I have just visited a firm that builds deburring and machine-tending cells for foundries and puts a robot in each. They want a six-axis industrial robot arm on its own floor stand, 1,000 a year.

**Work**
- It carries 10 kg, with the centre of mass up to 150 mm ahead of the tool face and 100 mm off its axis.
- The wrist centre must reach work 600 to 1,800 mm above the floor, 1,200 mm out from the vertical turning axis. Machines stand all round, so there can be no dead sector.
- Speed is at least 100°/s at the three large joints and 250°/s at the wrist.
- It returns to a taught point within ±0.1 mm, from any direction.
- When tending, the bare wrist goes 400 mm through a 200 mm square door.

**Conditions**
- Grinding dust and coolant mist, two shifts a day.
- With the power off it must hold its load, yet a fitter must be able to free a joint.
- A large joint's motor is to be changed on site without opening its gearing or setting the zero again.

**Fits to**
- Tool face to ISO 9409-1-40-4-M6.
- Four M16 floor anchors, 570 x 480 mm apart; floor space 750 x 900 mm.
- The cell hoist allows 450 kg for the arm without its stand.
- Their cabinet has six 200 V servo outputs, 24 V and an RS-485 line, and allows 3 kW.
- Air (G1/4) and signals for the tool run inside, as far as the upper arm.
- The first cells use a 2.2 kg air grinder. Its clamp block is 136 mm wide, with two M8 threads 50 mm apart on each side.

**Money**
They will pay about €25,000 without the cabinet, so our factory cost must stay under €15,000.

**Our means**
We turn, mill, grind, hob gears, weld, paint, and cut and bend sheet. Regular suppliers cast in sand, dies and wax, forge, extrude, stamp, sinter, mould plastics and rubber, harden, grind gear teeth and assemble electronics.

# The design

**Where the shoulder has to be**

The highest work lies 1,800 mm up and 1,200 mm out. I choose 710 mm from shoulder to elbow, then 850 mm along the forearm, which lies 125 mm above the elbow. With the elbow opened 60° from square, that puts the wrist centre 1,542 mm from the shoulder. The shoulder is 750 mm above the base's feet. Straight on the floor, the top corner would be √(1,200² + 1,050²) = 1,595 mm away and out of reach. A stand 370 mm high brings it to 1,379 mm, and the lowest corner to 1,308 mm. The stand is welded from 80 mm square tube, and its side rails lie over the given anchors.

**Keeping weight off the elbow**

I estimate 20 kg for the lower arm, 25 kg for the upper arm housing with its motors, and 20 kg for forearm and wrist. The obvious layout puts the third gearbox at the elbow. Each kilogram there costs axis 2 about 7 N m (9.81 x 0.71), and the 3 kW has to pay for it too.

So gearbox 3 stands at the shoulder, opposite gearbox 2. It works the upper arm through a 165 mm crank and a parallel rod, and the weight's moment splits between the two:

- Axis 2, lower arm level: (55 x 0.71 + 20 x 0.35) x 9.81 = 452 N m, against 800 rated.
- Axis 3, forearm level: 10 kg at 1.12 m and 20 kg at about 0.62 m give 232 N m, against 570 rated.

A 50 kg gearbox at the elbow would add 350 N m to axis 2 and use up its rating. The price of the rod is an elbow limited to 60° each way from square. At that limit the rod's lever is halved, so the 900 N m peak loads it with 900 / (0.165 x 0.5) = 10.9 kN. Its spherical roller bearings have a static rating of 40 kN.

**One gear train, three times**

Bought precision reducers would have less play. At my budget figure of €1,500 each, three of them would take €4,500 of the €15,000. We hob gears, so I use three spur stages: 103/17, 96/18 and 82/17, together 155.9 to 1. A 5.6 N m motor at 3,000 rpm then gives 5.6 x 155.9 x 0.92 = 803 N m at 115°/s. Axes 1, 2 and 3 share this train, which makes 3,000 sets a year, and one shoulder housing serves both sides.

The last mesh has module 2.5 and is 28 mm wide. At 1,600 N m the tooth force is 1,600 / 0.129 = 12.4 kN, or about 590 MPa at the pinion's root (form factor 0.3). That calls for case-hardened 16MnCr5. Whether root and flanks last at two shifts a day has still to be worked out. The output wheel and its 100 mm hollow shaft are one forging, worth its dies at 3,000 a year. The shaft runs in two 32920 taper roller bearings, with 87 mm between their middles. On axis 1 the peaks of axes 2 and 3 can add up to 2,500 N m, which loads them with about 29 kN against 204 kN static.

Play is the weak point of spur gears. The slow pinion shaft therefore sits in eccentric sleeves, turned from outside the closed gearbox until 0.02 mm is left in the last mesh. The flanks of the two slow stages are ground.

With the arm stretched, axis 1 swings roughly 90 kg m². Its 1,000 N m peak gives 11 rad/s², so it is at full speed in about 0.2 s.

**A full turn, and a stop**

A fixed 20 mm stop pin at 224 mm radius, met by a 26 mm lug, would cost 46 mm of arc, or 12°. The pin therefore swings 19° each way in its bracket, and axis 1 keeps ±180°. If the arm overruns at speed the pin bends and is replaced. The buffer posts of axis 2 have soft necks for the same purpose.

**A wrist that fits through the door**

Two 135 mm motors set end to end across the wrist would measure 270 mm, too wide for the door. Inside the forearm they would fit, but their cables would twist with axis 4. I put all three 1 N m motors on the upper arm housing, near the elbow. One turns the forearm at 55.4 to 1. The other two drive a hollow shaft with a second shaft inside it. In the wrist, bevel and spur gears bring both to 58 to 1.

The worst load acts 269 mm from the wrist centre (250 ahead, 100 aside) and makes 26 N m. Axis 5 also takes axis 6's torque through the mitre gears, at most 26 + 10 = 36 N m. Axis 5 is rated at 45 and axis 4 at 50. Axis 6 sees 98 x 0.1 = 10 N m against 20. The grinder with its bracket, about 4 kg some 250 mm off the axis, makes 10 N m. The bracket is a bent 4 mm steel channel, 136 mm inside, with slots for the M8 screws. Turning one wrist joint also moves the next, and the controller has to correct for that.

**Castings and other pieces**

Base and platform are sand-cast iron: they are low down, and the weight does no harm there. Shoulder housings, lower arm, upper arm housing and wrist fork are sand-cast A356, aged to T6. Cores make the hollow shapes, and draft and 3 mm of machining stock are allowed for. Forearm, hood, shoulder covers and motor housings repeat well enough for gravity dies. The forearm's wall is 7 mm. Its bending stress under the static load is below 2 MPa, so stiffness and pouring set the wall, not strength. Flat covers are laser-cut, and the harness guard and liner are moulded in PA6.

**Cables**

Everything for the moving arm rises through the 55 mm bore of axis 1. In the base the harness lies in a loose U, with 1,050 mm free to take 180° of twist each way. The wrist motors' cables then pass through the hollow shaft of axis 2 and up the lower arm, and round the elbow at the back with 550 mm free. The tool's air hose and signal cable go the same way.

**Holding, building and servicing**

Each motor has a spring-applied brake. On axis 2 it holds 12 x 155.9 = 1,870 N m. Six sealed buttons on the left shoulder release them, and are live only in service.

On the cabinet's 24 V alone the buttons would be dead with the power off, and someone pinned would stay pinned. So a 24 V battery with a key switch comes with the arm. It would run flat if it only lay ready, so it hangs beside the cabinet on a mains charger, whose lamp shows that it is full. Its plug takes the place of the cabinet's in the power inlet and feeds the buttons only. Its 2 Ah would keep all six brakes, which take 3.8 A, open for half an hour. On either supply brake 1 stays open while its button is pressed, as that joint carries no weight and is pushed by hand. A timer on the buttons' board opens each of the others for 0.1 s a press, in which the arm would fall about 50 mm (9.81 x 0.1² / 2), and further while the brake closes, so it sinks in steps and doesn't drop. The battery's lid says that above someone pinned the arm must be slung first.

The first pinion's shaft stays in the gearbox with its seal, brake and resolver. The motor's hollow shaft is centred on it, clocked by a 3 mm pin and drawn up by one M8 screw from behind. So the motor comes away while oil and resolver stay.

Assembly runs upward: base with its gears, platform, right gearbox, lower arm, crank and rod, left gearbox, upper arm with forearm, and wrist. The left support bearing finds its place in the arm before its support is bolted down, so the two sides don't fight each other. The wrist comes off by four M8 screws and leaves the long shafts behind.

**Check against the brief**

- 10 kg at the given offset: met statically on every axis, on estimated masses.
- Working heights and distance: met, 1,379 mm needed and 1,542 available.
- No dead sector: met, ±180°.
- Speed: met by the gearing for each joint moving alone, 115°/s at the large joints against 100, and 280 to 300 at the wrist against 250. Joints 2 and 3 share the crank's speed when they move together.
- ±0.1 mm from any direction: missed. The last mesh of axis 1 alone gives 0.02 / 128.75 x 1,542 = 0.24 mm at full reach, and I expect 0.5 to 0.7 mm in all when it reverses. Approach from one side may hold ±0.1 mm; to be tested. So the controller ends each move to a taught point with the same short turn of all six joints together, as some share gear trains, and this costs time; if the test fails, the gearing must change. I also estimate 4 to 11 minutes of arc of play in the wrist axes.
- Door: met, 161 mm across the wrist's bosses and about 185 mm from corner to corner, against 200. With the forearm, 150 mm thick at most, 652 mm can go in, against 400.
- Holding: met, 1,870 N m against 452 and 232 at axes 2 and 3, and at least 1.5 x 55.4 = 83 against 36 at the wrist. Freeing with the power off: provided for by the battery; how far the arm sinks at each press is to be tested.
- Motor change: provided for; the zero after a change is to be tested.
- Dust and mist: missed. Gears and bearings are sealed. Bare rims on the shoulder covers and the can over brake 1 would let fine dust reach cables and brakes, so they sit on flange sealant; the two screws of a shoulder cover would press a gasket unevenly. Silicone fills the can's grommets round the leads. An end cover closes the hollow shaft of axis 3, which opens into the lower arm, and each shoulder cover has a filtered vent for the breather under it. But dust can still get in under the hood, which needs a gasket and in front stands 4.5 mm off the upper arm, and where cables pass the platform's lid and enter the shoulder covers. The base is open too: its rim stands 12 mm off the stand's plate, and the hatch cover below has no gasket. Seals for these places have to be worked out, also for the shaft of axis 2, in which the cables twist. Tightness, two shifts a day and the motors' heat under the hood and in the base are then to be tested.
- Tool face, grinder's clamp block and anchors: met, by four M6 on a 40 mm circle, 136 mm between the bracket's arms with slots 50 mm apart, and holes at 570 x 480 mm.
- Floor space: met, 658 x 798 mm of 750 x 900.
- Hoist: met, 370 kg of 450 by estimate; the stand adds 135 kg.
- 3 kW: to be tested. All six motors at full output would take over 6 kW, so the controller's limit for all drives together is set to 3 kW, and it slows the arm before they draw more; moves of several joints then take longer.
- Air, signals and the cabinet's lines: connections met, by G1/4 ports on base and upper arm, six 200 V motors and the measuring board's RS-485 line. Whether the 6 mm air hose, with a bore of only about 4 mm, feeds the grinder well enough is to be tested. First its pressure loss must be worked out, and a wider hose drawn if that is too much.
- Cost: not costed. The shared train, our own gears and the common shoulder housing serve it. Suppliers' prices must be added up before any die is ordered.

**Still open**

The model that follows lacks the hood's gasket, the missing seals of cables and base, and the 24 V battery with its charger. They, the sums for the gear teeth's life and the air hose's pressure loss, the tests and the costing must all be done before release.

design.py (build123d, millimetres) builds the pieces and their assembly, and ends with product, the parts list, where each made piece names the folder of its shop programs. Its other words: bodies: what moves as one, the first standing still; joins: how the copies of a body hold; joints: a tree, each at 0 in the pose drawn; stops: copies that meet at the end of a range; loops: pins that close a linkage; couples: gears, screws, belts and cables; followers: pushed along until they touch; cables: drawn only; order: each copy with the way it comes from, and how far; show: about six seconds of the product at work; stands: false if it is held, hung or bolted down; mounted: what a wall, door or bench holds; pushed: stays until it is moved on; bends: pressed aside as the other moves; yearly: how many are made in a year; spec: the ratings, loads, sizes and flows of such a product; drives: what moves each axis; tools: tool points with their payload; tolerances: datums, sizes and fits that matter, by piece. Part 1 of 5:

FILE: design.py
from contextlib import contextmanager
from functools import cache
from math import acos, atan, atan2, cos, degrees, dist, hypot, pi, radians, sin, sqrt, tan

from build123d import *


# ---- Links, and the pose
SHOULDER_Z, LOWER_L, ELBOW_OFFSET, FOREARM_L, FLANGE_X, CRANK_L = 750, 710, 125, 850, 100, 165
TURN, LEAN, FOLD, ROLL, BEND = 86, 30, 51, 0, 68  # axes 1 to 5, from their zeros

# ---- Shop practice
STOCK = 3  # on the machined faces of castings
DRAFT = 2
EDGE = 0.5  # lead-in on bores and shoulders
BROKEN = 0.3  # off the edges of milled faces
TIGHT = 0.04  # a press seat's shaft is so much larger
EASY = 0.04  # a pilot or a sliding seat is so much smaller
RELIEF = 0.3  # on the one of two faces that must not bear
SHRINK = 0.09  # a stator in its aluminium housing, which is heated to take it
GASKET = 0.5
# The case-hardened teeth that take SET_PLAY or GROUND_PLAY go out to a gear grinder after the quench: ISO 1328 grade 4, true to their ground seats
SET_PLAY = 0.01  # off each tooth of a mesh that an eccentric or shims set
GROUND_PLAY = 0.02  # off each ground tooth at fixed centres: the middle stage of axes 1 to 3
FIXED_PLAY = 0.04  # off each hobbed tooth at fixed centres: the motors' stages, and axis 4
ECCENTRIC, SLEEVE_WALL = 0.4, 2.5  # the sleeves and pins that set the wrist's meshes
O_RING, O_GROOVE = 2, (1.6, 2.7)  # cord; depth and width of its groove, ISO 3601-2
NIPPLE_THREAD, NIPPLE_STUD, NIPPLE_HEAD = (6, 12), 5.5, [(4.9, 1.4), (4.9, 2.8), (6.5, 3.8), (6.5, 4.9), (3.2, 7.5), (0, 7.5)]  # DIN 71412: the tapped hole, the stud's length, the head
MARK_D, MARK_DEPTH, GREASE_PLUG, GREASE_WAY = 3, 1.5, (10, 1, 8), 24  # the plugs are DIN 906 M10x1
PITCH = {3: 0.5, 4: 0.7, 5: 0.8, 6: 1, 8: 1.25, 10: 1.5, 12: 1.75, 16: 1.5, 20: 2.5}  # M16 is fine, for plugs and sockets
CLEAR = {3: 3.4, 4: 4.5, 5: 5.5, 6: 6.6, 8: 9, 10: 11, 12: 13.5, 20: 22}  # ISO 273


def on_shaft(d):
    """A bearing's seat on a shaft, k5 to n5."""
    return round(d + (0.01 if d < 30 else 0.02 if d < 60 else 0.03), 2)


def in_bore(d):
    """A bearing's seat in a housing, in the middle of N7."""
    return round(d - (0.01 if d < 30 else 0.02 if d < 60 else 0.03), 2)


def sliding(d):
    """The seat of a standing outer ring that must float or be shimmed, H6."""
    return round(d + 0.01, 2)


def sleeved(d):
    """The bore that takes a bearing in its eccentric sleeve."""
    return d + 2 * SLEEVE_WALL


# ---- Pedestal
PEDESTAL_W, PEDESTAL_H, PEDESTAL_FRONT, PLATE_T = 650, 370, -328, 25
PEDESTAL_D, PLATE_EDGE = 790, 1.5  # its depth, and the chamfer on the plate's cut edges
HATCH = [(-155, -125), (155, -125), (155, 30), (0, 282), (-155, 30)]  # under board, battery and the motor of axis 1
HATCH_R, HATCH_SCREWS = 90, [(x, y) for x in (-220, 220) for y in (-225, 150, 360)]
TUBE, TUBE_WALL, TUBE_R = 80, 5, 8
ANCHOR_PITCH = 480

# ---- The gear train of axes 1, 2 and 3: z along the output shaft from the joint face, x toward the motor
SLOW, MIDDLE, FAST = (2.5, 103, 17), (1.5, 96, 18), (1.25, 82, 17)  # module, wheel, pinion
SLOW_Z, MIDDLE_Z, FAST_Z = (-24, 4), (8, 26), (-20, -6)  # the wheels' faces
MOTOR_X, TRAIN_SLANT = 282, 23
AXLE_D, AXLE_BORE, AXLE_Z = on_shaft(100), 55, (-76, 88)
AXLE_PCD, AXLE_BOLTS, AXLE_PILOT = 78, 8, 3
MAIN_CUP_Z, MAIN_BEARING_W, MAIN_BORE, SEAL_RING_D, SEAL_RING_W = (-25, 37), 25, 140, 120, 17
MAIN_SEATS = {"Base": in_bore(MAIN_BORE), "Shoulder": MAIN_BORE - 0.07}  # N7 in iron; R7 in aluminium, which must still grip when warm
MAIN_CLIP, MAIN_GROOVE = 3, (96.5, 3.15)  # DIN 471, 100 x 3
MAIN_BOSS_D, MAIN_BOSS_Z, MAIN_LIP_D = 164, (-65, 77), 128
SLOW_SEAT_Z, FAST_SEAT_Z = (-31, 29), (-26, 29)  # shoulders of the two pinion shafts
FAST_ROOM = 111  # milled round the fast wheel
SLOW_THROW, SLOW_CAP, SLOW_CAP_Z, SLOW_PCD, SLOW_HOLES = 0.06, (72, 6), (-53, 51), 62, 24  # the slow shaft's sleeves: throw, flange, its seats, its ring of holes
TOP_BOSS_D, TOP_BOSS_DRAFT = 236, 12  # on the gear casing, under the platform
GREASE_SEAL, GREASE_SEAL_Z, SHIELD_T = (100, 120, 8), 24, 0.3  # under the two upper taper roller bearings of axis 1, which stand above the oil
GEAR_ROOM, TROUGH_FLOOR, TROUGH_BACK, PAD_Z = (138, 73), -35, -43, -45  # radii at the output shaft and at the motor
CASE_RIM, CASE_BOLTS, CASE_H = (165, 100), (152, 87), 48
CASING_RIM, CASING_BOLTS, CASING_H = (188, 115), (166, 95), 65
RIM_T, CAN_PCD = 18, 111  # under the rim screws; the brake can's screws
MOTOR_FACE, MOTOR_PILOT, MOTOR_PCD = -50, 110, 130  # IEC 60072 flange FF130
SHIELD_BACK, FINS_END, MOTOR_END, MOTOR_D, FINS = -62, -157, -170, 160, 5
STATOR_D, STATOR_Z, GAP_D, ROTOR_BORE = 100, (-133, -87), 60, 30
MOTOR_BEARING_Z, SOCKET_R, SOCKET_Z = (-150, -69, 30), 70, -138
COUPLING_Z, COUPLING_NOSE, COUPLING_PIN, DRAW_SCREW_Z = -47, (13, 6), [(9.5, 0)], -148  # where the motor's shaft meets the gearbox's
INPUT_SEAL, INPUT_WAY, MOTOR_CAP = (25, 40, 7), 25.6, (22, 4)
BRAKE_Z, BRAKE_L, BRAKE_FLANGE, SHIM = 51, 47.5, 5, 0.5
LEAK_WELL, LEAK_GROOVE = (44, 2.5), (6, -45)  # under the brake: diameter and depth; width and direction, downward
WAVE_WASHER = (41.6, 35, 0.5, 2)  # diameters, sheet and fitted height; 4 high when free
BRAKES = {"Base": (6, 87, 72, 4, 55), "Shoulder": (12, 103, 90, 5, 60)}  # holding torque, diameter, screw circle, thread, screw
CAN_WAY = (150, 52)  # for the leads of brake and resolver: how far from the motor they enter the base, how high they leave the can
OIL_PORTS = {"Base": [(190, 66), (205, -62)], "Shoulder": [(-99, 42), (-5, -108)]}  # breather; filling and level plug
BASE_DRAIN, SUMP_DRAIN, SUMP_DRAIN_Z = (140, -72), (348, -18), 12  # at the lowest place of each oil bath
GUARD_Z, GUARD_WALL, GUARD_BORE, GUARD_PCD = 99, 2, 47, 153  # over the turning bolts of axis 2

# ---- Base: z from the mounting face, the front toward -y
BASE_R, SKIRT_Z, BASE_EDGE_Z, DECK_Z, BASE_WALL = 297, 12, 162, 195, 9
BASE_TAIL, BASE_TAIL_W, FOOT_H = 415, 330, 90
FEET = [(0, -294), (260, 210), (-260, 210)]
BASE_DOWELS, BASE_DOWEL_D, BASE_DOWEL_DEPTH = [(-277, 193), (277, 193)], 12, 13
LEVEL_PAD = (-253, -200, -25, 45)  # for the level with which the axes are calibrated
INLET_X, INLET_Y, INLET_Z, INLET_SLOPE = 194, 310, 92, 30
INLET_WINDOW, INLET_PITCH = (36, 84), (32, 103)  # bulkhead housing of size 16B
STOP_Y, STOP_PAD_Z, STOP_PIVOT, STOP_PIN_D, STOP_PIN_L, STOP_SWING, STOP_AXLE = -224, 190, 16, 20, 110, 19, 8
STOP_PLATE, STOP_BLOCK, STOP_SCREWS = (120, 56, 10), (64, 40, 44), [(-42, 0), (42, 0)]
BELLOWS_FOLDS, BELLOWS_STEP = 6, 14
BOX, BOX_AT, BOX_WALL, POST_Z, BOX_COVER_T = (108, 226), (-168, -40), 10, 70, 4  # the measuring board's room; its rim and the posts' ends
BOX_SCREWS = [(x, y) for x in (-59, 59) for y in (-99, -33, 33, 99)] + [(0, -118), (0, 118)]
GLANDS = {12: (15, 5, [(-42, 70), (-28, 95), (-14, 70), (0, 95), (14, 70), (42, 70)]), 16: (19, 8, [(28, 95)])}  # thread: flats, cable, places
BOARD, BOARD_AT, BOARD_POST, GLAND_PITCH = (100, 130), (0, -9), 15, 1.5
BOARD_HOLES = [(x, y) for x in (-44, 44) for y in (-59, 59)]
RESOLVER_PLUGS, SIGNAL_PLUG, BATTERY_PLUG = [(-36, 19 * (2.5 - k)) for k in range(6)], (5, 57), (5, -57)
BATTERY_AT, BATTERY_HOLES, EARTH_AT = (0, -93), [(-42, 0), (42, 0)], (165, 165)
HARNESS_D, TIE_HOLES, AIR_INLET = 60, [(-41, 0), (41, 0)], (-100, 45)
LOOP_R, LOOP_Y, TRAY_POSTS, TRAY_CLIP = 85, (-150, 140), [(-55, -150), (215, -60), (125, 105)], (40, 30)  # the harness's slack in the base
LINER_Z, LINER_WALL, LINER_FLANGE, LINER_SCREWS = (108, 313), 2.5, (104, 3), [(-46, 0), (46, 0)]
PORT_THREAD = (13.157, 1.337)  # G1/4, ISO 228

# ---- Stand: x forward, y to the left
JOINT_Y = 174  # joint faces of the two gearboxes
PLATFORM_Z = (284, 297, 324, 385)  # disc, plate, ledge, top
PLATFORM_L, STOP_LUG = 320, [(230, 13, 4), (208, 13, 20), (160, 45, 0)]  # the lug from tip to root: radius, half width, rounding
LID_SCREWS = [(x, y) for x in (-138, 138) for y in (-116, 116)]
LID_WAYS, PLATFORM_DRAINS = [(-75, -62), (75, 62)], [(x, y) for x in (-125, 125) for y in (-75, 75)]
FOOT_L, FOOT_BOTTOM, FOOT_BOLT_DROP = 304, -423, 398
FOOT_BOLTS, FOOT_DOWELS = [-105, -63, -21, 21, 63, 105], [-133, 133]
SUPPORT_PCD, SUPPORT_Z, SUPPORT_FLANGE, CABLE_WAY = 208, SLOW_CAP_Z[0], 8, (-110, -270)
SUPPORT_NOSE, SUPPORT_CLIP, SUPPORT_GROOVE = 10.5, 4, (116, 4.15)  # beyond the third bearing; DIN 471, 120 x 4
BUFFERS, BUFFER_Z, BUFFER_D, BUFFER_L, BUFFER_CORE, BUFFER_FOOT = [(176, -137), (-157, -151)], -35, 60, 57, 28, 23
BUFFER_COLLAR, BUFFER_STUD, BUFFER_NECK = (44, 10), (16, 21), 17  # diameters and lengths
CLIP_WALL, CLIP_REACH, SHOULDER_CLIP_R, ARM_CLIP_Z, BUNDLE = 2.5, 29, 230, 265, (27, 13)  # the harness's clips, and its section at the elbow
COVER_R, COVER_CORNER, COVER_WALL, COVER_SHELF, COVER_FACE, COVER_BOSS = 183, 110, 4.5, 68, 112, 146
COVER_SCREWS, COVER_POST = [(136, -94), (-196, -238)], 50
VENT_AT, VENT_D, VENT_STUD = (30, -130), 12, 7  # the filter vent: its place in the cover's face, clear of the cables, and its thread
BUTTON_SLOT, BUTTON_SLANT, SLOT_SIZE, STRIP_LAP, STRIP_T = (-68, -234), -52, (116, 20), 5, 3
BUTTONS, BUTTON_D = [(16 * (k - 2.5), 0) for k in range(6)], 12
BUTTON_BOARD, BUTTON_HOLES, BUTTON_POST, POST_STUD = (136, -34, 9), [(-62, -4), (0, -7), (62, -4)], 50, {3: 6, 4: 6, 6: 10}
BRAKE_PLUGS = [(-22, -27), (26, -27), (42, -27)]  # the cabinet's cable, brake 2, brake 3

# ---- Lower arm: z from the shoulder to the elbow, x forward
ROOT_R, HEAD_R, ARM_BACK, ARM_WEB, ARM_WALL = 120, 45, -72, -46, 10
ARM_HALF, ARM_HALF_TOP, HEAD_HALF = 75, 69, 58
ARM_ROOM, ARM_ROOM_TOP = 56, 672  # the core's half width and its end
ARM_FRONT = [(116, 170), (92, 480), (66, 635)]
ARM_STEP, ARM_PAD_Z, ARM_LUG_Z, ARM_SPUR_Z, HAND_HOLE = (588, 630), 364, 207, 470, (2, 46, 420, 490)
ARM_WINDOW, WINDOW_R = (4, 47, 612), 30  # the harness leaves the shank under the head: sides and sill, and the rounding of the top
ARM_SIDE_HOLES, ARM_FRONT_SCREWS, ARM_LUG_L = [(-34, 216), (34, 216)], [338, 358], 46
ELBOW_STOPS, ELBOW_BUFFER, BARREL_PAD = (-61, 62), (40, 40), (265, 75)  # where axis 3 meets its buffers; their size; the pad's x and radius
EYE_POCKET, ELBOW_OVERRUN = (-47, -1, 534, 594), -65  # in the web, round the rear buffer; how far the tail may squeeze it
THIRD_BEARING_Y, ROD_Y, ROD_SECTION, EYE_R, EYE_NECK, ROD_BEARING_W = 64, -24, (30, 40, 3), 30, 60, 18
CRANK_Y, PIN_D, TAIL_PCD = (1, 12, 46), 28, 42
TAIL_FLATS, TAIL_FLATS_Y, TAIL_LIP = 24, (38, 54), (17, 3)  # for a spanner on the tail pin; bore and thickness of the nut's seat in the sleeve

# ---- Upper arm: x forward from the elbow; heights from the forearm's axis unless they say elbow
BARREL_R, BULGE_R, BULGE_X, HOUSING_X = 74.5, 97, -100, (-199, 283)
EAR_Y, EAR_R, ELBOW_CUP_Y, CAP_D = (61, 76, 97), 53, 69, 80
EAR_RIBS, EAR_TOP, TAIL_DROP = [0, 78, 172], 112, 35  # above and below the elbow
BAR_X, BAR_HOLES, BAR_SIZE, BAR_Y, EAR_HOLE = -88, [-3, 69], (30, 350, 8), 100, (86, 67)
GEAR_WALL, RAIL_Z, TOWER = (-138, -124), 25, (70, 137)
ROLL_CUP_X, ROLL_SHAFT_D, ROLL_SHAFT_X, ROLL_PCD = (-118, 254), on_shaft(70), (-142, 284), 56
ROLL_SLOW, ROLL_FAST, SHAFT_STAGE = (1, 154, 17), (0.8, 104, 17), (1, 159, 29)
ROLL_WHEEL_X, BEND_WHEEL_X, TURN_WHEEL_X, FAST_WHEEL_X = (-157, -143), (-169, -161), (-184, -176), (54, 62)
SERVO_Y, SERVO_D, SERVO_L, SERVO_PILOT, SERVO_PCD, SERVO_SHAFT, SERVO_SOCKET = 40, 58, 135, 36, 48, (11, 20), 38
ROLL_CASE_X, ROLL_CASE_SCREWS = (26, 50, 82, 96), [(35, -58), (35, 58)]  # foot, lid, floor, motor
ROLL_CASE_DOWELS, ROLL_DOWEL_D, ROLL_DOWEL_SUNK = [(88, -58), (88, 58)], 6, 7  # they hold the case in line with the pinion shaft's rear bearing
PINION_D, PINION_NECK, PINION_SEAT_X, PINION_COLLAR = 20, 14, (-133, -126), (23, -124.5)  # the roll pinion shaft: body, the hob's run-out, the bearing's seat and shoulder
ROLL_ROOM, ROLL_LID_T, FAST_HUB_X, FAST_BEARING_W = 90, 7, (45, 89), 7
PINION_GROOVE_X, PINION_END_X = (89.5, 90.6), 93  # the circlip of the roll pinion shaft, ahead of the fast wheel's hub
TROUGH_X, HUB_SEAL, GEAR_LID_T, REAR_PLATE_T = (-108, 240), (100, 120, 8), 3, 15
HOOD_X, HOOD_HALF, HOOD_TOP, HOOD_WALL, HOOD_CROWN = (-214, 250), 82, 146, 4, (-190, 215, 58, 4)
HOOD_SCREWS, HOOD_SCREW_Z, HOOD_SEAT_Y = [-60, 120, 262], 13, 80.5
REAR_SCREW_R, REAR_SCREW_ANGLES, TOWER_SCREWS = 91, [195, 235, 305, 345], [(-40, 127), (40, 127)]
REAR_WINDOWS = [(-54, 20), (-20, 38), (20, 38), (54, 20)]
HARNESS_WAY, USER_PORT_X, USER_PORT_SLANT = (-66, 24), (150, 185), 55
FOREARM_X, FOREARM_D, FOREARM_WALL = (298, 670), (150, 130), 7
HUB_PILOT, HUB_PCD, WRIST_PILOT, WRIST_PILOT_L = 116, 132, 120, 8
WRIST_FLANGE_T, WRIST_SCREWS = 12, [(y, z) for y in (-55, 55) for z in (-52, 52)]
WRIST_COLLAR = [(-70, -65, 18), (0, -67), (70, -65, 18), (70, 65, 18), (0, 67), (-70, 65, 18)]
BEND_SHAFT_X, TURN_SHAFT_X, SHAFT_BEARING_X = (-173, 702), (-196, 722), (-130, 670)
BEND_BORE, BUSH_D = 13, 14

# ---- Wrist: x forward from the wrist centre
WRIST_SPURS = (1.25, 72, 40, 17)  # module, wheel, idler, pinion
BEND_BEVELS, TURN_BEVELS, MITRES = (2, 45, 18, 10), (1.25, 45, 18, 8), (2, 20, 20, 9)  # module, teeth, teeth, face
FORK_R, FORK_HALF, FORK_GAP, FORK_FLOOR, WRIST_COVER_T, WRIST_COVER_X = 61, 64, 35.5, 51, 6, -130
SPUR_Y, CROSS_SEAT_Y, CROSS_BEARING_W = (53, 63), 33, 15.9
CROSS_SLEEVE_Y = (CROSS_SEAT_Y + RELIEF, FORK_FLOOR + RELIEF)
HEXAGON, HEXAGON_Y = 14, (51.5, SPUR_Y[1])  # on which the turn wheel is pressed
IDLER_FOOT, IDLER_COLLAR, IDLER_PIN_Y, IDLER_BOSS_Y = 16, 28, (45, 67), 26
SLEEVE_SCREW_Z, COVER_RECESS, GREASE_PASSAGE, TILT_SEAL = 25, 24, (-85, 25), (70, 80, 5)
WRIST_COVER_SCREWS = [(38, -38), (38, 38), (-30, -50), (-30, 50), (-118, -46), (-118, 46)]
TILT_R, TILT_HALF, NOSE_D, NOSE_X = 38, 34, 66, 78
TRUNNION_PILOT, TRUNNION_PCD, MITRE_BACK, MITRE_PIN, MITRE_BORE, NOSE_PCD = 46, 56, 34, 27, 16, 56
MITRE_SEAT = MITRE_BORE + 0.03  # the press carries the torque of axis 6; the pin secures it
TRUNNION_D, SUPPORT_D = 70.01, 120.01  # k5, in thin-section bearings
TRUNNION_SEAT_Y = 41  # where each bearing of axis 5 lies on its shim
FLANGE_D, FLANGE_T, FLANGE_RECESS, FLANGE_PCD = 50, 10, 25, 40  # ISO 9409-1-40-4-M6

# ---- The user's tool: x along the flange's axis, z along the bracket
BRACKET_T, BRACKET_HALF, BRACKET_L, BRACKET_ARM = 4, 68, 320, (10, 38)
TOOL_SCREWS = [235, 285]
BRACKET_SLOTS = [185, *TOOL_SCREWS]
SLEEVE = [(92, 55, 78, 56), (145, 66, 92, 62), (200, 88, 96, 63), (255, 106, 104, 63), (310, 128, 116, 64),
          (365, 158, 118, 74), (420, 182, 108, 84), (465, 182, 92, 76), (495, 170, 56, 50)]  # z, middle x, half depth, half width


# ================================================================ Sketches and features that many pieces share

def polar(r, angle, about=(0, 0)):
    return about[0] + r * cos(radians(angle)), about[1] + r * sin(radians(angle))


def ring(pcd, count, first=0, about=(0, 0)):
    return [polar(pcd / 2, first + 360 * k / count, about) for k in range(count)]


def centres(stage):
    return stage[0] * (stage[1] + stage[2]) / 2


def meeting(a, ra, b, rb):
    """The point at ra from a and rb from b, left of the line from a to b."""
    d = dist(a, b)
    return polar(ra, degrees(atan2(b[1] - a[1], b[0] - a[0]) + acos((ra * ra + d * d - rb * rb) / (2 * ra * d))), a)


def above(z):
    return Plane.XY.offset(z)


def beside(y):
    """A plane seen from the right: the sketch's x and y are the piece's x and z."""
    return Plane.XZ.offset(-y)


def across(x):
    """A plane seen from the front: the sketch's x and y are the piece's y and z."""
    return Plane.YZ.offset(x)


def outline(points, plane=Plane.XY):
    """A polygon; a third number rounds that corner."""
    with BuildSketch(plane) as sketch:
        with BuildLine():
            Polyline(*[p[:2] for p in points], close=True)
        make_face()
        for x, y, r in (p for p in points if len(p) > 2 and p[2]):
            fillet(sketch.vertices().sort_by_distance((x, y, 0))[0], r)
    return sketch.sketch


def oblong(x0, x1, y0, y1, r=0, plane=Plane.XY):
    return outline([(x0, y0, r), (x1, y0, r), (x1, y1, r), (x0, y1, r)], plane)


def hull(circles, plane=Plane.XY):
    """A band drawn tight round circles (x, y, r), which are listed anticlockwise."""
    pairs = list(zip(circles, circles[1:] + circles[:1]))
    normals = [degrees(atan2(b[1] - a[1], b[0] - a[0]) - acos((a[2] - b[2]) / dist(a[:2], b[:2]))) for a, b in pairs]
    with BuildSketch(plane) as sketch:
        with BuildLine():
            for (a, b), before, after in zip(pairs, normals[-1:] + normals, normals):
                ThreePointArc(polar(a[2], before, a), polar(a[2], before + (after - before) % 360 / 2, a), polar(a[2], after, a))
                Line(polar(a[2], after, a), polar(b[2], after, b))
        make_face()
    return sketch.sketch


def egg(radii, z, grow=0):
    """The outline round a gear train."""
    return hull([(0, 0, radii[0] + grow), (MOTOR_X, 0, radii[1] + grow)], above(z))


def half_section(points, edge=EDGE):
    """The section of a round piece from (diameter, z) or (diameter, z, radius); square outside corners are chamfered."""
    flat = [Vector(p[0] / 2, p[1]) for p in points]
    sense = sum(a.cross(b).Z for a, b in zip(flat, flat[1:] + flat[:1]))
    corners = []
    for given, before, here, after in zip(points, flat[-1:] + flat, flat, flat[1:] + flat[:1]):
        a, b = here - before, after - here
        if edge and len(given) == 2 and here.X and abs(a.dot(b)) < 1e-6 and a.cross(b).Z * sense > 0 and min(a.length, b.length) > 1.9 * edge:
            corners += [tuple(here - a.normalized() * edge)[:2], tuple(here + b.normalized() * edge)[:2]]
        else:
            corners.append((here.X, here.Y, *given[2:]))
    return outline(corners, Plane.XZ)


def stepped(start, *steps, bore=0, edge=EDGE):
    """The section of a stepped shaft or ring: each step is (diameter, where it ends); the bore is one diameter, or such steps."""
    def run(rows):
        return [p for (d, z), before in zip(rows, [start] + [r[1] for r in rows]) for p in ((d, before), (d, z))]
    return half_section(run(steps) + run(bore if isinstance(bore, list) else [(bore, steps[-1][1])])[::-1], edge)


def stud(section, plane, points, mode):
    """Adds or cuts a round feature at each point of the plane."""
    body = Solid.revolve(section.face(), 360, Axis.Z)
    add([plane.location * Pos(*p) * body for p in points], mode=mode)


def boss(points, d, foot, top, plane=Plane.XY, draft=DRAFT, blend=4, mode=Mode.ADD):
    """A cast boss, d across at its top, drafted, and blended into the wall at its foot."""
    way = 1 if top > foot else -1
    wide, sunk = d + 2 * abs(top - foot) * tan(radians(draft)), foot - way * 0.4
    blend = min(blend, abs(top - foot) - 0.5)
    stud(half_section([(0, top), (d, top), (wide, sunk, blend), (wide + 2.2 * blend, sunk), (wide + 2.2 * blend, foot - way), (0, foot - way)], 0), plane, points, mode)


def bore(points, face, *steps, plane=Plane.XY, lead=0):
    """Stepped holes from the face: each step is (diameter, where it ends)."""
    way, d = (1 if steps[0][1] > face else -1), steps[0][0]
    rows = [(0, face), (d + 2 * lead, face)] + [(d, face + way * lead)] * bool(lead)
    for (d, z), following in zip(steps, [s[0] for s in steps[1:]] + [0]):
        rows += [(d, z), (following, z)]
    stud(half_section(rows, 0), plane, points, Mode.SUBTRACT)


def blind(points, face, d, end, drill, beyond, plane):
    way = 1 if end > face else -1
    floor = end + way * beyond
    stud(half_section([(0, face), (d, face), (d, end), (drill, end), (drill, floor), (0, floor + way * drill / 2 * tan(radians(20)))], 0), plane, points, Mode.SUBTRACT)


def tapped(points, face, d, end, plane=Plane.XY):
    """Blind threads, drilled three pitches deeper."""
    blind(points, face, d, end, d - PITCH[d], 3 * PITCH[d], plane)


def reamed(points, face, d, end, plane=Plane.XY):
    """Blind H7 holes."""
    blind(points, face, d, end, d - 0.2, 1.5, plane)


def skim(points, d, face, way, plane=Plane.XY):
    """Takes the stock off a round pad."""
    bore(points, face + way * (STOCK + 2), (d, face), plane=plane)


def slab(sketch, half, taper=DRAFT):
    """A cast body about the plane y = 0, drafted both ways."""
    with BuildPart() as body:
        extrude(sketch, half, taper=taper)
        mirror(about=Plane.XZ)
    return body.part


def flank(module, teeth, play):
    """(radius, half the tooth's angle) along a 20 degree involute, from root to tip."""
    r = module * teeth / 2
    base, root = r * cos(radians(20)), r - 1.25 * module
    start = max(base, root)
    at_base = (pi / 2 - play / module) / teeth + tan(radians(20)) - radians(20)
    return [(root, at_base)] * (start > root) + [(q, at_base - tan(acos(base / q)) + acos(base / q)) for q in (start, 0.55 * start + 0.45 * (r + module), r + module)]


def toothed(rows, teeth, point):
    """The closed outline of all teeth, the first on the x axis; point(radius, tooth's angle, angle from its middle) places them."""
    edges = []
    for k in range(teeth):
        up, down = [point(q, 2 * pi * k / teeth, -a) for q, a in rows], [point(q, 2 * pi * k / teeth, a) for q, a in rows[::-1]]
        edges += [Edge.make_line(*up[:2]), Edge.make_line(*down[-2:])] if len(rows) > 3 else []
        edges += [Edge.make_three_point_arc(*up[-3:]), Edge.make_line(up[-1], down[0]), Edge.make_three_point_arc(*down[:3]),
                  Edge.make_line(down[-1], point(rows[0][0], 2 * pi * (k + 1) / teeth, -rows[0][1]))]
    return Wire(edges)


def tip(module, teeth):
    return module * (teeth + 2)


def cut_teeth(module, teeth, z0, z1, play=SET_PLAY):
    """Cuts spur teeth into a blank of the tip diameter."""
    rows = flank(module, teeth, play)
    rows[-1] = (rows[-1][0] + 0.03, rows[-1][1])
    gaps = Face(Wire.make_circle(tip(module, teeth) / 2 + 1), [toothed(rows, teeth, lambda q, a, b: polar(q, degrees(a + b)))])
    extrude(Pos(0, 0, z0) * gaps, z1 - z0, dir=(0, 0, 1), mode=Mode.SUBTRACT)


KEYS = {3: (3, 1.8, 1.4), 4: (4, 2.5, 1.8), 5: (5, 3, 2.3), 6: (6, 3.5, 2.8), 8: (7, 4, 3.3)}  # DIN 6885: height, depth in shaft, depth in hub


def key_place(d, width, z):
    """The middle of a keyway's floor, on the +y side of a shaft."""
    return Plane((0, d / 2 - KEYS[width][1], z), (0, 0, 1), (0, 1, 0))


def keyseat(d, width, length, z):
    with BuildSketch(key_place(d, width, z)) as slot:
        SlotOverall(length, width)
    extrude(slot.sketch, KEYS[width][1] + 0.1, mode=Mode.SUBTRACT)


def keyway(d, width, z0, z1):
    extrude(oblong(-width / 2, width / 2, 0, d / 2 + KEYS[width][2], plane=above(z0)), z1 - z0, mode=Mode.SUBTRACT)


def hexagon(flats, z0, z1, mode=Mode.ADD):
    extrude(outline(ring(flats / cos(radians(30)), 6), above(z0)), z1 - z0, mode=mode)


def cross_hole(d, z):
    """A pin hole along y."""
    bore([(0, z)], 20, (d, -20), plane=Plane.XZ)


def facing(at, way):
    """A place on a piece's skin, with z pointing out of it."""
    return Plane(at, z_dir=way).location


def sync_marks(piece):
    for at in SYNC_MARKS[piece]:
        bore(ORIGIN, 1, (MARK_D, -MARK_DEPTH), plane=Plane(at))


def grease_ports(piece):
    for at in GREASE_PORTS[piece]:
        bore(ORIGIN, 1, (GREASE_PLUG[0], -GREASE_WAY), plane=Plane(at))


def grease_ways(piece):
    (d, deep), (length, *mouths) = NIPPLE_THREAD, GREASE_WAYS[piece]
    for at in mouths:
        bore(ORIGIN, 1, (d, -deep), (d - PITCH[d], -length), plane=Plane(at))


def o_groove(bore_d, d, z):
    """The steps of a pilot, d across, as far as the far flank of the O-ring's groove at z."""
    return (d, z - O_GROOVE[1] / 2), (bore_d - 2 * O_GROOVE[0], z + O_GROOVE[1] / 2)


def eccentric_sleeve(bearing_d, length, *bores):
    """Its bore lies toward +x. A pin spanner turns it by the two notches, and so moves the shaft into mesh."""
    outside = sleeved(bearing_d) - EASY
    with BuildPart() as sleeve:
        revolve(stepped(0, (outside, length), edge=0.3), Axis.Z)
        bore([(ECCENTRIC, 0)], 0, *bores, lead=0.3)
        extrude(oblong(-2, 2, -outside, outside, plane=above(length)), -1, mode=Mode.SUBTRACT)
    return sleeve.part


# Places that follow from the sizes
ORIGIN = [(0, 0)]
SLOW_AT, MOTOR_AT = (centres(SLOW), 0), (MOTOR_X, 0)
FAST_AT = meeting(SLOW_AT, centres(MIDDLE), MOTOR_AT, centres(FAST))
SLOW_BORE = [(SLOW_AT[0], -SLOW_THROW)]
SLOW_SEAT = Pos(*SLOW_BORE[0]) * Rot(0, 0, 90)  # its sleeves move the slow shaft toward the output wheel
SLOW_SCREWS = ring(SLOW_PCD, 6, 30, SLOW_BORE[0])
SLOW_CUP_Z = SLOW_SEAT_Z[1] + 15 - SLOW_CAP_Z[1]  # the back of a cup, from its sleeve's seat
SLEEVE_SKIN = [(sleeved(47) - EASY / 2) / 2, 0, SLOW_CUP_Z - 6]
MOTOR_CLOCK = 15  # keeps the motor's screws clear of the fast shaft
AXLE_HOLES, AXLE_DOWEL = ring(AXLE_PCD, AXLE_BOLTS, 22.5), [(0, AXLE_PCD / 2)]
TRAIN = Rot(0, 0, TRAIN_SLANT - 90)  # the gear train in a shoulder housing, seen from outside
DECK = Pos(0, 0, DECK_Z) * Rot(0, 0, 90)  # and in the base
CORNER = polar(MOTOR_X, TRAIN_SLANT - 90)
INLETS = [Pos(x, INLET_Y, INLET_Z) * Rot(-INLET_SLOPE, 0, 0) for x in (INLET_X, -INLET_X)]
INLET_SCREWS = [(x * INLET_PITCH[0] / 2, y * INLET_PITCH[1] / 2) for x in (-1, 1) for y in (-1, 1)]
GUARD_SCREWS = ring(GUARD_PCD, 3, 15)
ALONG, LEFT, RIGHT, FLIP = Plane.YZ.location, Rot(-90, 0, 0), Rot(90, 0, 0), Rot(0, 180, 0)  # a piece's z forward, left, right, reversed
ROLL_PINION_AT = (0, centres(ROLL_SLOW))
BEND_MOTOR_AT, TURN_MOTOR_AT = [(y, sqrt(centres(SHAFT_STAGE) ** 2 - y * y)) for y in (-SERVO_Y, SERVO_Y)]
ROLL_MOTOR_AT = (SERVO_Y, ROLL_PINION_AT[1] - sqrt(centres(ROLL_FAST) ** 2 - SERVO_Y**2))
REAR_SCREWS = [polar(REAR_SCREW_R, a) for a in REAR_SCREW_ANGLES]
GEAR_LID_X = HOUSING_X[0] - GASKET - GEAR_LID_T
IDLER_X = -centres(WRIST_SPURS)
CROSS_X = IDLER_X - centres((WRIST_SPURS[0], *WRIST_SPURS[2:]))
SLEEVE_SCREWS = [(CROSS_X, -SLEEVE_SCREW_Z), (CROSS_X, SLEEVE_SCREW_Z)]
WRIST_JOINT_X = FOREARM_X[1] + WRIST_FLANGE_T
WRIST_BACK = WRIST_JOINT_X - FOREARM_L
WAY_ANGLE = degrees(atan2(*CABLE_WAY[::-1]))
CLIP_POST = polar(CLIP_REACH, WAY_ANGLE + 90, polar(SHOULDER_CLIP_R, WAY_ANGLE))
ARM_CLIP = (HARNESS_WAY[1] - BUNDLE[0] / 2 - CLIP_REACH + 20, ARM_CLIP_Z)
TRAY_Z, TRAY_CLIP_AT = POST_Z - COVER_POST, (2 * LOOP_R + CLIP_REACH, LOOP_Y[1])
AIR_PORT = Pos(AIR_INLET[0], BASE_TAIL - (AIR_INLET[1] - SKIRT_Z) * tan(radians(DRAFT)), AIR_INLET[1]) * Rot(DRAFT - 90, 0, 0)
USER_PORTS = [Pos(x, 0, 0) * Rot(-90 - USER_PORT_SLANT, 0, 0) * Pos(0, 0, BARREL_R) for x in USER_PORT_X]
BUTTON_SCREWS = [polar(y, BUTTON_SLANT + 90, polar(x, BUTTON_SLANT, BUTTON_SLOT)) for x, y in BUTTON_HOLES]
SLOT = Pos(*BUTTON_SLOT) * Rot(0, 0, BUTTON_SLANT)
COVER_VENT = facing((*VENT_AT, COVER_FACE - VENT_AT[1] * tan(radians(3))), (0, sin(radians(3)), cos(radians(3))))  # the face leans by 3 degrees
ARM_SLANT = Pos(0, 0, ARM_STEP[1]) * Rot(0, ELBOW_OVERRUN, 0)  # where the upper arm's tail passes the lower arm
SPUR_SEAT = Pos(0, 0, LOWER_L) * Rot(0, ELBOW_STOPS[1], 0) * Pos(BARREL_PAD[0], 0, ELBOW_OFFSET - BARREL_PAD[1] - ELBOW_BUFFER[1])
EYE_AT_STOP = polar(CRANK_L, 180 - ELBOW_STOPS[0], (0, LOWER_L))
EYE_SEAT = facing((EYE_AT_STOP[0] + EYE_R + 1 + ELBOW_BUFFER[1], ROD_Y, EYE_AT_STOP[1]), (-1, 0, 0))
FRONT_SLOPE = (ARM_FRONT[0][0] - ARM_FRONT[1][0]) / (ARM_FRONT[1][1] - ARM_FRONT[0][1])
FRONT_SEATS = [facing((ARM_FRONT[0][0] - FRONT_SLOPE * (z - ARM_FRONT[0][1]), 0, z), (1, 0, FRONT_SLOPE)) for z in ARM_FRONT_SCREWS]

# Two drilled marks stand in line at the zero of each axis, and tell on which of its turns the motor is; but for the forearm's
SYNC_MARKS = {"Gear casing": [facing((0, 173, 45), (0, 5, 2))], "Platform": [facing((0, -162.5, 291), (0, -1, 0))],
              "Shoulder housing": [facing((0, 179.5, -25), (0, 1, 0))],
              "Lower arm": [facing((0, -ARM_HALF_TOP - ARM_LUG_L, ARM_LUG_Z), (0, -1, 0)), facing((0, 1 - HEAD_HALF, LOWER_L - EAR_R - 7), (0, -1, 0))],
              "Upper housing": [facing((0, -EAR_Y[2], 7 - EAR_R - ELBOW_OFFSET), (0, -1, 0)), facing((HOUSING_X[1] - 4, -BARREL_R, 0), (0, -1, 0))],
              "Forearm": [facing((-74.5, 0, 315), (-1, 0, 0))],
              "Wrist fork": [facing((FORK_R + 0.8, -45, 0), (1, 0, 0))], "Tilt housing": [facing((NOSE_X - 10, -NOSE_D / 2, 0), (0, -1, 0))],
              "Nose cap": [facing((-NOSE_D / 2, 0, NOSE_X + 3), (-1, 0, 0))], "Tool flange": [facing((-FLANGE_D / 2, 0, FLANGE_X - FLANGE_T / 2), (-1, 0, 0))]}

# The gears of axes 4 to 6 run in closed rooms, in semi-fluid grease NLGI 00
GREASE_PORTS = {"Upper housing": [facing((-165, 0, TOWER[1]), (0, 0, 1)), facing((-150, 16, EYE_R + 3 - ELBOW_OFFSET), (0, 0, -1))],
                "Roll gear case": [facing((0, 139, 70), (0, 1, 0))], "Wrist cover": [facing((-14, 24, WRIST_COVER_T + 2), (0, 0, 1))],
                "Tilt housing": [facing((-TILT_R, 0, 0), (-1, 0, 0))]}

# Bearings in grease rooms of their own: the length of the two ways, the nipple, and the screw that is taken out to let the old grease go
GREASE_WAYS = {"Gear casing": (55, *[Pos(0, side * (TOP_BOSS_D / 2 + 9 * tan(radians(TOP_BOSS_DRAFT))), MAIN_BOSS_Z[1] + STOCK - 9) * Rot(side * (TOP_BOSS_DRAFT - 90), 0, 0) for side in (1, -1)]),
               "Upper housing": (32, *[Pos(ROLL_CUP_X[1] + x - USER_PORT_X[0], 0, 0) * USER_PORTS[0] for x in (-3, 17)])}


def shifted(points, by):
    return [(x + by[0], y + by[1]) for x, y in points]


def in_train(points):
    """Points of a shoulder housing as its gear train sees them."""
    return [tuple((TRAIN.inverse() * Pos(*p)).position)[:2] for p in points]


def rim_screws(radii):
    """Fourteen screws round a gear train."""
    normal = degrees(acos((radii[0] - radii[1]) / MOTOR_X))
    side = [polar(radii[0], a) for a in (163, 131, 98)] + [polar(s, normal - 90, polar(radii[0], normal)) for s in (45, 145, 245)] + [polar(radii[1], 30, MOTOR_AT)]
    return side + [(x, -y) for x, y in side]


def rim_piers(radii):
    """The middles of the twelve thick stretches of rim between the screws' pockets."""
    row = rim_screws(radii)
    return [((a[0] + b[0]) / 2, (a[1] + b[1]) / 2) for a, b in zip(row, row[1:]) if a[1] * b[1] > 0]


def rim_dowels(radii):
    return [(-radii[0], 0), (MOTOR_X + radii[1], 0)]


# ================================================================ The drive of axes 1, 2 and 3

def wheel_web(z, way):
    """One side of the output wheel between rim and shaft, as forged. The lower hub is small, to clear the bearing's cage."""
    web, (root, hub) = (SLOW_Z[0] + SLOW_Z[1]) / 2 + way * 5, (122, 118) if way > 0 else (111, 110)
    return [(230, z), (226, web, 5), (root, web, 4), (hub, z)]


def make_output_wheel():
    low, high = AXLE_Z
    reach = MAIN_BEARING_W + SEAL_RING_W + SHIM + MAIN_CLIP  # from each cup to the groove's outer flank, on which the circlip bears
    flanks, (floor, wide) = (MAIN_CUP_Z[0] - reach, MAIN_CUP_Z[1] + reach), MAIN_GROOVE

    def groove(a, b):
        return [(AXLE_D, a, 0), (floor, a), (floor, b), (AXLE_D, b, 0)]

    with BuildPart() as wheel:
        revolve(half_section([(AXLE_BORE, low), (AXLE_D, low), *groove(flanks[0], flanks[0] + wide), (AXLE_D, SLOW_Z[0]), *wheel_web(SLOW_Z[0], -1)[::-1],
                              (tip(*SLOW[:2]), SLOW_Z[0], 0), (tip(*SLOW[:2]), SLOW_Z[1], 0), *wheel_web(SLOW_Z[1], 1), (AXLE_D, SLOW_Z[1]),
                              *groove(flanks[1] - wide, flanks[1]), (AXLE_D, high), (AXLE_BORE, high)]), Axis.Z)
        cut_teeth(*SLOW[:2], *SLOW_Z)
        bore(AXLE_HOLES, high, (13, low))
        reamed(AXLE_DOWEL, low, 8, low + 11)
        reamed(AXLE_DOWEL, high, 8, high - 11)
    return wheel.part


def make_seal_ring():
    """Backs a main bearing's cone. A press holds it at the preload while the shim is picked and the circlip goes in."""
    with BuildPart() as collar:
        revolve(stepped(0, (SEAL_RING_D, SEAL_RING_W), bore=AXLE_D - TIGHT, edge=1), Axis.Z)
    return collar.part


def make_slow_shaft():
    low, high = SLOW_SEAT_Z
    z0, z1 = SLOW_Z[0] - 1, SLOW_Z[1] + 1
    with BuildPart() as shaft:
        revolve(stepped(low - 15, (on_shaft(25), low), (32, z0), (tip(SLOW[0], SLOW[2]), z1), (35, MIDDLE_Z[0]), (30 + TIGHT, high), (on_shaft(25), high + 15)), Axis.Z)
        cut_teeth(SLOW[0], SLOW[2], z0, z1)
        keyseat(30, 8, 18, (MIDDLE_Z[0] + high) / 2)
    return shaft.part


def make_middle_wheel():
    with BuildPart() as wheel:
        revolve(stepped(MIDDLE_Z[0], (tip(*MIDDLE[:2]), MIDDLE_Z[1]), (46, SLOW_SEAT_Z[1] - 1), bore=30), Axis.Z)
        cut_teeth(*MIDDLE[:2], *MIDDLE_Z, GROUND_PLAY)
        keyway(30, 8, MIDDLE_Z[0], SLOW_SEAT_Z[1])
    return wheel.part


def make_fast_shaft():
    low, high = FAST_SEAT_Z
    z0, z1 = MIDDLE_Z[0] - 1, MIDDLE_Z[1] + 1
    with BuildPart() as shaft:
        revolve(stepped(low - 12, (on_shaft(17), low), (20 + TIGHT, FAST_Z[1]), (23, z0), (tip(MIDDLE[0], MIDDLE[2]), z1), (22, high), (on_shaft(17), high + 12)), Axis.Z)
        cut_teeth(MIDDLE[0], MIDDLE[2], z0, z1, GROUND_PLAY)
        keyseat(20, 6, 14, (low + FAST_Z[1]) / 2)
    return shaft.part


def make_fast_wheel():
    with BuildPart() as wheel:
        revolve(stepped(FAST_SEAT_Z[0] + 2, (34, FAST_Z[0]), (tip(*FAST[:2]), FAST_Z[1]), bore=20), Axis.Z)
        cut_teeth(*FAST[:2], *FAST_Z, FIXED_PLAY)
        keyway(20, 6, FAST_SEAT_Z[0], FAST_Z[1])
    return wheel.part


def make_slow_sleeve():
    """Goes into the closed gearbox from outside; its bore lies toward the mark. A pin spanner turns it from hole to hole, each 0.01 of play, and six screws lock it.
    Through the plugged hole in its middle a gauge reads the shaft's end float, and a screw jacks the sleeve out."""
    (flange, thick), seat, end = SLOW_CAP, sleeved(47), SLOW_CUP_Z - 13
    with BuildPart() as sleeve:
        revolve(stepped(end, *o_groove(seat, seat - EASY / 2, SLOW_CUP_Z / 2), (seat - EASY / 2, 0), (flange, thick), edge=0.3), Axis.Z)
        bore([(SLOW_THROW, 0)], end, (in_bore(47), SLOW_CUP_Z + SHIM), lead=0.3)
        bore(ORIGIN, SLOW_CUP_Z, (40, SLOW_CUP_Z + 3), (GREASE_PLUG[0], thick))
        bore(ring(SLOW_PCD, SLOW_HOLES), thick, (CLEAR[5], 0))
        bore([(SLOW_PCD / 2 - 9, 0)], thick, (MARK_D, thick - MARK_DEPTH))
    return sleeve.part


def make_input_shaft():
    """Carries the first pinion, the brake and the resolver. It stays in the gearbox with its seal, and so does the oil, when the motor is changed."""
    third, (nose, long) = MOTOR_BEARING_Z[2], COUPLING_NOSE
    z0, z1, floor = FAST_Z[0] - 1, FAST_Z[1] + 1, COUPLING_Z + long + EDGE
    with BuildPart() as shaft:
        revolve(stepped(COUPLING_Z, (INPUT_SEAL[0], COUPLING_Z + 11), (17.5, z0), (tip(FAST[0], FAST[2]), z1), (17.5, third), (on_shaft(15), BRAKE_Z - 1),
                        (on_shaft(14), BRAKE_Z + BRAKE_L + 3), (on_shaft(10), BRAKE_Z + BRAKE_L + 19)), Axis.Z)
        cut_teeth(FAST[0], FAST[2], z0, z1, FIXED_PLAY)
        keyseat(14, 5, 16, BRAKE_Z + 10)
        bore(ORIGIN, COUPLING_Z, (nose, floor), lead=EDGE)
        tapped(ORIGIN, floor, 8, floor + 15)
        reamed(COUPLING_PIN, COUPLING_Z, 3, COUPLING_Z + 3.5)
    return shaft.part


def make_motor_shaft():
    """Its nose centres the input shaft, and a screw through it draws their faces together. The pin keeps the magnets in phase with the resolver;
    the slot at the back takes the tube that holds against the screw's torque."""
    (rear, front, _), (nose, long) = MOTOR_BEARING_Z, COUPLING_NOSE
    with BuildPart() as shaft:
        revolve(stepped(rear - 12, (on_shaft(20), rear), (26, STATOR_Z[0] - 2), (ROTOR_BORE, STATOR_Z[1] + 2), (34, front - 3), (30, front), (on_shaft(25), COUPLING_Z),
                        (nose - EASY / 4, COUPLING_Z + long), bore=[(14, DRAW_SCREW_Z), (CLEAR[8], COUPLING_Z + long)]), Axis.Z)
        reamed(COUPLING_PIN, COUPLING_Z, 3, COUPLING_Z - 5)
        extrude(oblong(-12, 12, -2.5, 2.5, plane=above(rear - 12)), 3, mode=Mode.SUBTRACT)
    return shaft.part


def make_motor_shield():
    front = MOTOR_BEARING_Z[1]
    with BuildPart() as shield:
        revolve(stepped(front, (STATOR_D - EASY, SHIELD_BACK), (150, MOTOR_FACE), (MOTOR_PILOT - 2 * EASY, MOTOR_FACE + 3), bore=[(in_bore(47), front + 12), (40, MOTOR_FACE + 3)]), Axis.Z)
        bore(ring(MOTOR_PCD, 4, 45), MOTOR_FACE, (CLEAR[8], SHIELD_BACK))
        bore(ring(MOTOR_PCD, 2, 90), MOTOR_FACE, (10, MOTOR_FACE - 6), (CLEAR[5], SHIELD_BACK))
    return shield.part

def make_motor_housing():
    step, rear = (FINS_END - SHIELD_BACK) / FINS, MOTOR_BEARING_Z[0]
    floor = rear - 12 - WAVE_WASHER[3]  # the rear bearing floats on its spring
    fins = [(d, SHIELD_BACK + step * k - z, 0) for k in range(FINS) for d, z in ((MOTOR_D, 2), (MOTOR_D - 14, 7.5), (MOTOR_D - 14, 11.5), (MOTOR_D, 17))]
    with BuildPart() as housing:
        revolve(half_section([(STATOR_D, SHIELD_BACK), (MOTOR_D, SHIELD_BACK), *fins, (MOTOR_D, FINS_END), (112, FINS_END), (112, MOTOR_END), (MOTOR_CAP[0], MOTOR_END),
                              (MOTOR_CAP[0], floor - 1.5, 0), (32, floor - 1.5), (32, floor), (sliding(42), floor), (sliding(42), rear), (94, rear), (94, STATOR_Z[0]), (STATOR_D, STATOR_Z[0])]), Axis.Z)
        bore(ring(MOTOR_PCD, 4, 45), SHIELD_BACK, (CLEAR[8], FINS_END))
        tapped(ring(MOTOR_PCD, 2, 90), SHIELD_BACK, 5, SHIELD_BACK - 12)
        bore([(0, SOCKET_Z)], MOTOR_D / 2 + 2, (32, SOCKET_R), (16, 45), plane=Plane.XZ)
    return housing.part


@cache
def gear_trough():
    """The oil room under a joint face, less the seats that stand in it."""
    with BuildPart() as room:
        loft([egg(GEAR_ROOM, STOCK + 1), egg(GEAR_ROOM, TROUGH_FLOOR, -1.5)])
        fillet(room.edges().group_by(Axis.Z)[0], 4)
        boss(ORIGIN, SUPPORT_PCD + 16, TROUGH_FLOOR, -26, mode=Mode.SUBTRACT)
        boss(ORIGIN, 160, -26, MAIN_CUP_Z[0] + 5, mode=Mode.SUBTRACT)
        boss([SLOW_AT], SLOW_CAP[0], TROUGH_FLOOR, SLOW_SEAT_Z[0], mode=Mode.SUBTRACT)
        extrude(oblong(192, 400, -150, 150, plane=above(TROUGH_FLOOR - 1)), FAST_SEAT_Z[0] - TROUGH_FLOOR + 1, taper=40, mode=Mode.SUBTRACT)
    return room.part


def trough_bosses(plane):
    """What stands on the motor's side of a gear trough."""
    boss(ORIGIN, MAIN_BOSS_D, TROUGH_BACK, MAIN_BOSS_Z[0] - STOCK, plane, blend=2)
    boss([SLOW_AT], SLOW_CAP[0] + 4, TROUGH_BACK, SLOW_CAP_Z[0] - STOCK, plane, blend=2)
    boss([MOTOR_AT], 152, TROUGH_BACK, MOTOR_FACE - STOCK, plane)


def cast_eye(d, z0, z1, plane=Plane.XY):
    """A hole that the pattern leaves, d across at z0 and narrower toward z1."""
    stud(half_section([(0, z0), (d, z0), (d - 2 * abs(z1 - z0) * tan(radians(DRAFT)), z1), (0, z1)], 0), plane, ORIGIN, Mode.SUBTRACT)


def machine_trough(plane, bolts, size):
    skim(ORIGIN, MAIN_BOSS_D + 10, MAIN_BOSS_Z[0], -1, plane)
    bore(ORIGIN, MAIN_BOSS_Z[0], (MAIN_SEATS[size], MAIN_CUP_Z[0]), (MAIN_LIP_D, -15), plane=plane, lead=1)
    skim([MOTOR_AT], 162, MOTOR_FACE, -1, plane)
    bore([MOTOR_AT], MOTOR_FACE, (MOTOR_PILOT, MOTOR_FACE + 4), plane=plane, lead=EDGE)
    bore([MOTOR_AT], MOTOR_FACE + 4, (INPUT_SEAL[1], MOTOR_FACE + 4 + INPUT_SEAL[2]), (INPUT_WAY, -22), plane=plane, lead=EDGE)
    tapped(ring(MOTOR_PCD, 4, MOTOR_CLOCK, MOTOR_AT), MOTOR_FACE, 8, MOTOR_FACE + 15, plane)
    skim([SLOW_AT], SLOW_CAP[0] + 8, SLOW_CAP_Z[0], -1, plane)
    bore(SLOW_BORE, SLOW_CAP_Z[0], (sleeved(47), SLOW_SEAT_Z[0] + 1), plane=plane, lead=1)
    tapped(SLOW_SCREWS, SLOW_CAP_Z[0], 5, SLOW_CAP_Z[0] + 12, plane)
    bore([FAST_AT], FAST_SEAT_Z[0], (sliding(40), FAST_SEAT_Z[0] - 12), (34, FAST_SEAT_Z[0] - 14), plane=plane, lead=EDGE)
    bore([FAST_AT], 0, (FAST_ROOM, FAST_Z[0] - 3), plane=plane)
    tapped(rim_screws(bolts), 0, 10, -22.5, plane)
    reamed(rim_dowels(bolts), 0, 8, -11, plane)


@cache
def lid_casting(rim, bolts, height, slope, ports):
    """The half that closes a gear trough: a flange, a dome with pockets for the screws, and the bearing bosses."""
    inset = (height - 15) * tan(radians(slope))
    with BuildPart() as room:
        loft([egg(GEAR_ROOM, -STOCK - 1), egg(GEAR_ROOM, height - 8, -9)])
        fillet(room.edges().group_by(Axis.Z)[-1], 6)
        boss(ORIGIN, 160, height - 8, MAIN_CUP_Z[1] - 6, mode=Mode.SUBTRACT)
        boss([SLOW_AT], SLOW_CAP[0] + (20 if height > BRAKE_Z else 4), height - 8, SLOW_SEAT_Z[1], mode=Mode.SUBTRACT)
        if height > BRAKE_Z:  # round the grease seal
            boss(ORIGIN, MAIN_BORE, MAIN_CUP_Z[1] - 6, GREASE_SEAL_Z - 3, blend=2, mode=Mode.SUBTRACT)
        else:  # round the threads of the cover's post and the drain plug
            boss([*in_train(COVER_SCREWS[:1]), SUMP_DRAIN], 26, height - 8, SLOW_SEAT_Z[1] - 1, blend=2, mode=Mode.SUBTRACT)
        seats = [(*FAST_AT, 30), (*MOTOR_AT, 54)]
        loft([hull(seats, above(FAST_SEAT_Z[1])), hull([(x, y, r + 5) for x, y, r in seats], above(height))], mode=Mode.SUBTRACT)
    with BuildPart() as pocket:
        loft([hull([(0, 0, r), (50, 0, r)], above(z)) for r, z in ((11.5, RIM_T + 2), (13, height + 1))])
    with BuildPart() as lid:
        extrude(egg(rim, -STOCK), 15 + STOCK, taper=DRAFT)
        loft([egg(rim, 15, -1), egg(rim, height, -3 - inset)])
        fillet(lid.edges().group_by(Axis.Z)[-1], 7)
        for x, y in rim_screws(bolts) + rim_dowels(bolts):
            toward = 0 if x < 40 else min(x - abs(y) / 4, MOTOR_X)
            add(Pos(x, y) * Rot(0, 0, degrees(atan2(y, x - toward))) * pocket.part, mode=Mode.SUBTRACT)
        if height > BRAKE_Z:
            boss(ORIGIN, TOP_BOSS_D, height, MAIN_BOSS_Z[1] + STOCK, draft=TOP_BOSS_DRAFT, blend=1)
            boss([MOTOR_AT], 124, height, height + 2 + STOCK)
        else:
            boss(ORIGIN, MAIN_BOSS_D, height, MAIN_BOSS_Z[1] + STOCK, draft=10)
            boss([SLOW_AT], SLOW_CAP[0] + 4, height, SLOW_CAP_Z[1] + STOCK)
            boss([MOTOR_AT], 108, height, BRAKE_Z + STOCK)
        boss(ports, 24, height, height + 5, blend=2)
        add(room.part, mode=Mode.SUBTRACT)
        cast_eye(MAIN_LIP_D - 2 * STOCK, MAIN_CUP_Z[1] if height > BRAKE_Z else 25, 85)
        if height > BRAKE_Z:
            cast_eye(GREASE_SEAL[0] + 2 * STOCK, 15, 40)
    return lid.part


def machine_lid(rim, bolts, height, size):
    _, _, circle, screw, _ = BRAKES[size]
    extrude(egg(rim, 0, 5), -STOCK, mode=Mode.SUBTRACT)
    skim(ORIGIN, TOP_BOSS_D + 6, MAIN_BOSS_Z[1], 1)
    bore(ORIGIN, MAIN_BOSS_Z[1], (MAIN_SEATS[size], MAIN_CUP_Z[1]), (MAIN_LIP_D, GREASE_SEAL_Z + GREASE_SEAL[2] + 1 if height > BRAKE_Z else 25), lead=1)
    bore(SLOW_BORE, MAIN_BOSS_Z[1], (SLOW_CAP[0] + (4 if height > BRAKE_Z else 12), SLOW_CAP_Z[1]))
    bore(SLOW_BORE, SLOW_CAP_Z[1], (sleeved(47), SLOW_SEAT_Z[1] - 1), lead=1)
    tapped(SLOW_SCREWS, SLOW_CAP_Z[1], 5, SLOW_CAP_Z[1] - 12)
    bore([FAST_AT], FAST_SEAT_Z[1], (sliding(40), FAST_SEAT_Z[1] + 12.3), (34, FAST_SEAT_Z[1] + 13.5), lead=EDGE)
    bore([MOTOR_AT], max(height, BRAKE_Z) + 6, (90 if height > BRAKE_Z else 120, BRAKE_Z))
    bore([MOTOR_AT], BRAKE_Z, (LEAK_WELL[0], BRAKE_Z - LEAK_WELL[1]), (sliding(32), 25), lead=0.3)  # the well centres the brake, and catches what the seal weeps
    tapped(ring(circle, 3, 90, MOTOR_AT), BRAKE_Z, screw, BRAKE_Z - 2.5 * screw)
    bore(rim_screws(bolts), RIM_T + 3, (21, RIM_T), (CLEAR[10], 0))
    bore(rim_dowels(bolts), 0, (8, RIM_T + 3))
    bore(OIL_PORTS[size], height + 6, (25, height + 3), (16, height - 12))


def gearcase_casting():
    return lid_casting(CASE_RIM, CASE_BOLTS, CASE_H, 6, (*OIL_PORTS["Shoulder"], SUMP_DRAIN))


def make_gearcase():
    wide, slant = LEAK_GROOVE
    with BuildPart() as case:
        add(gearcase_casting())
        machine_lid(CASE_RIM, CASE_BOLTS, CASE_H, "Shoulder")
        bore([SUMP_DRAIN], CASE_H + 6, (25, CASE_H + 3))
        blind([SUMP_DRAIN], CASE_H + 3, 16, CASE_H - 11, 16 - PITCH[16], CASE_H - 11 - SUMP_DRAIN_Z, Plane.XY)
        extrude(hull([(*polar(r, slant, MOTOR_AT), wide / 2) for r in (10, 62)], above(BRAKE_Z - LEAK_WELL[1])), LEAK_WELL[1], mode=Mode.SUBTRACT)
        tapped(GUARD_SCREWS, MAIN_BOSS_Z[1], 4, MAIN_BOSS_Z[1] - 12)
        bore(in_train(COVER_SCREWS[:1]), CASE_H + 1, (14, CASE_H - 1))
        tapped(in_train(COVER_SCREWS[:1]), CASE_H - 1, 6, CASE_H - 12.5)
    return case.part


def make_harness_guard():
    """Stands still over the turning bolts of axis 2, and leads the harness into the hollow shaft."""
    foot, top, t = MAIN_BOSS_Z[1], GUARD_Z, GUARD_WALL
    with BuildPart() as guard:
        revolve(half_section([(GUARD_BORE, foot), (GUARD_BORE + 1, top, 6), (130, top, 6), (132, foot + t, 1), (MAIN_BOSS_D, foot + t), (MAIN_BOSS_D, foot), (132 - 2 * t, foot),
                              (130 - 2 * t, top - t, 6 - t), (GUARD_BORE + 1 + 2 * t, top - t, 6 - t), (GUARD_BORE + 2 * t, foot)], 0), Axis.Z)
        bore(GUARD_SCREWS, foot + t, (CLEAR[4], foot))
    return guard.part


def gear_casing_casting():
    return lid_casting(CASING_RIM, CASING_BOLTS, CASING_H, 22, tuple(OIL_PORTS["Base"]))
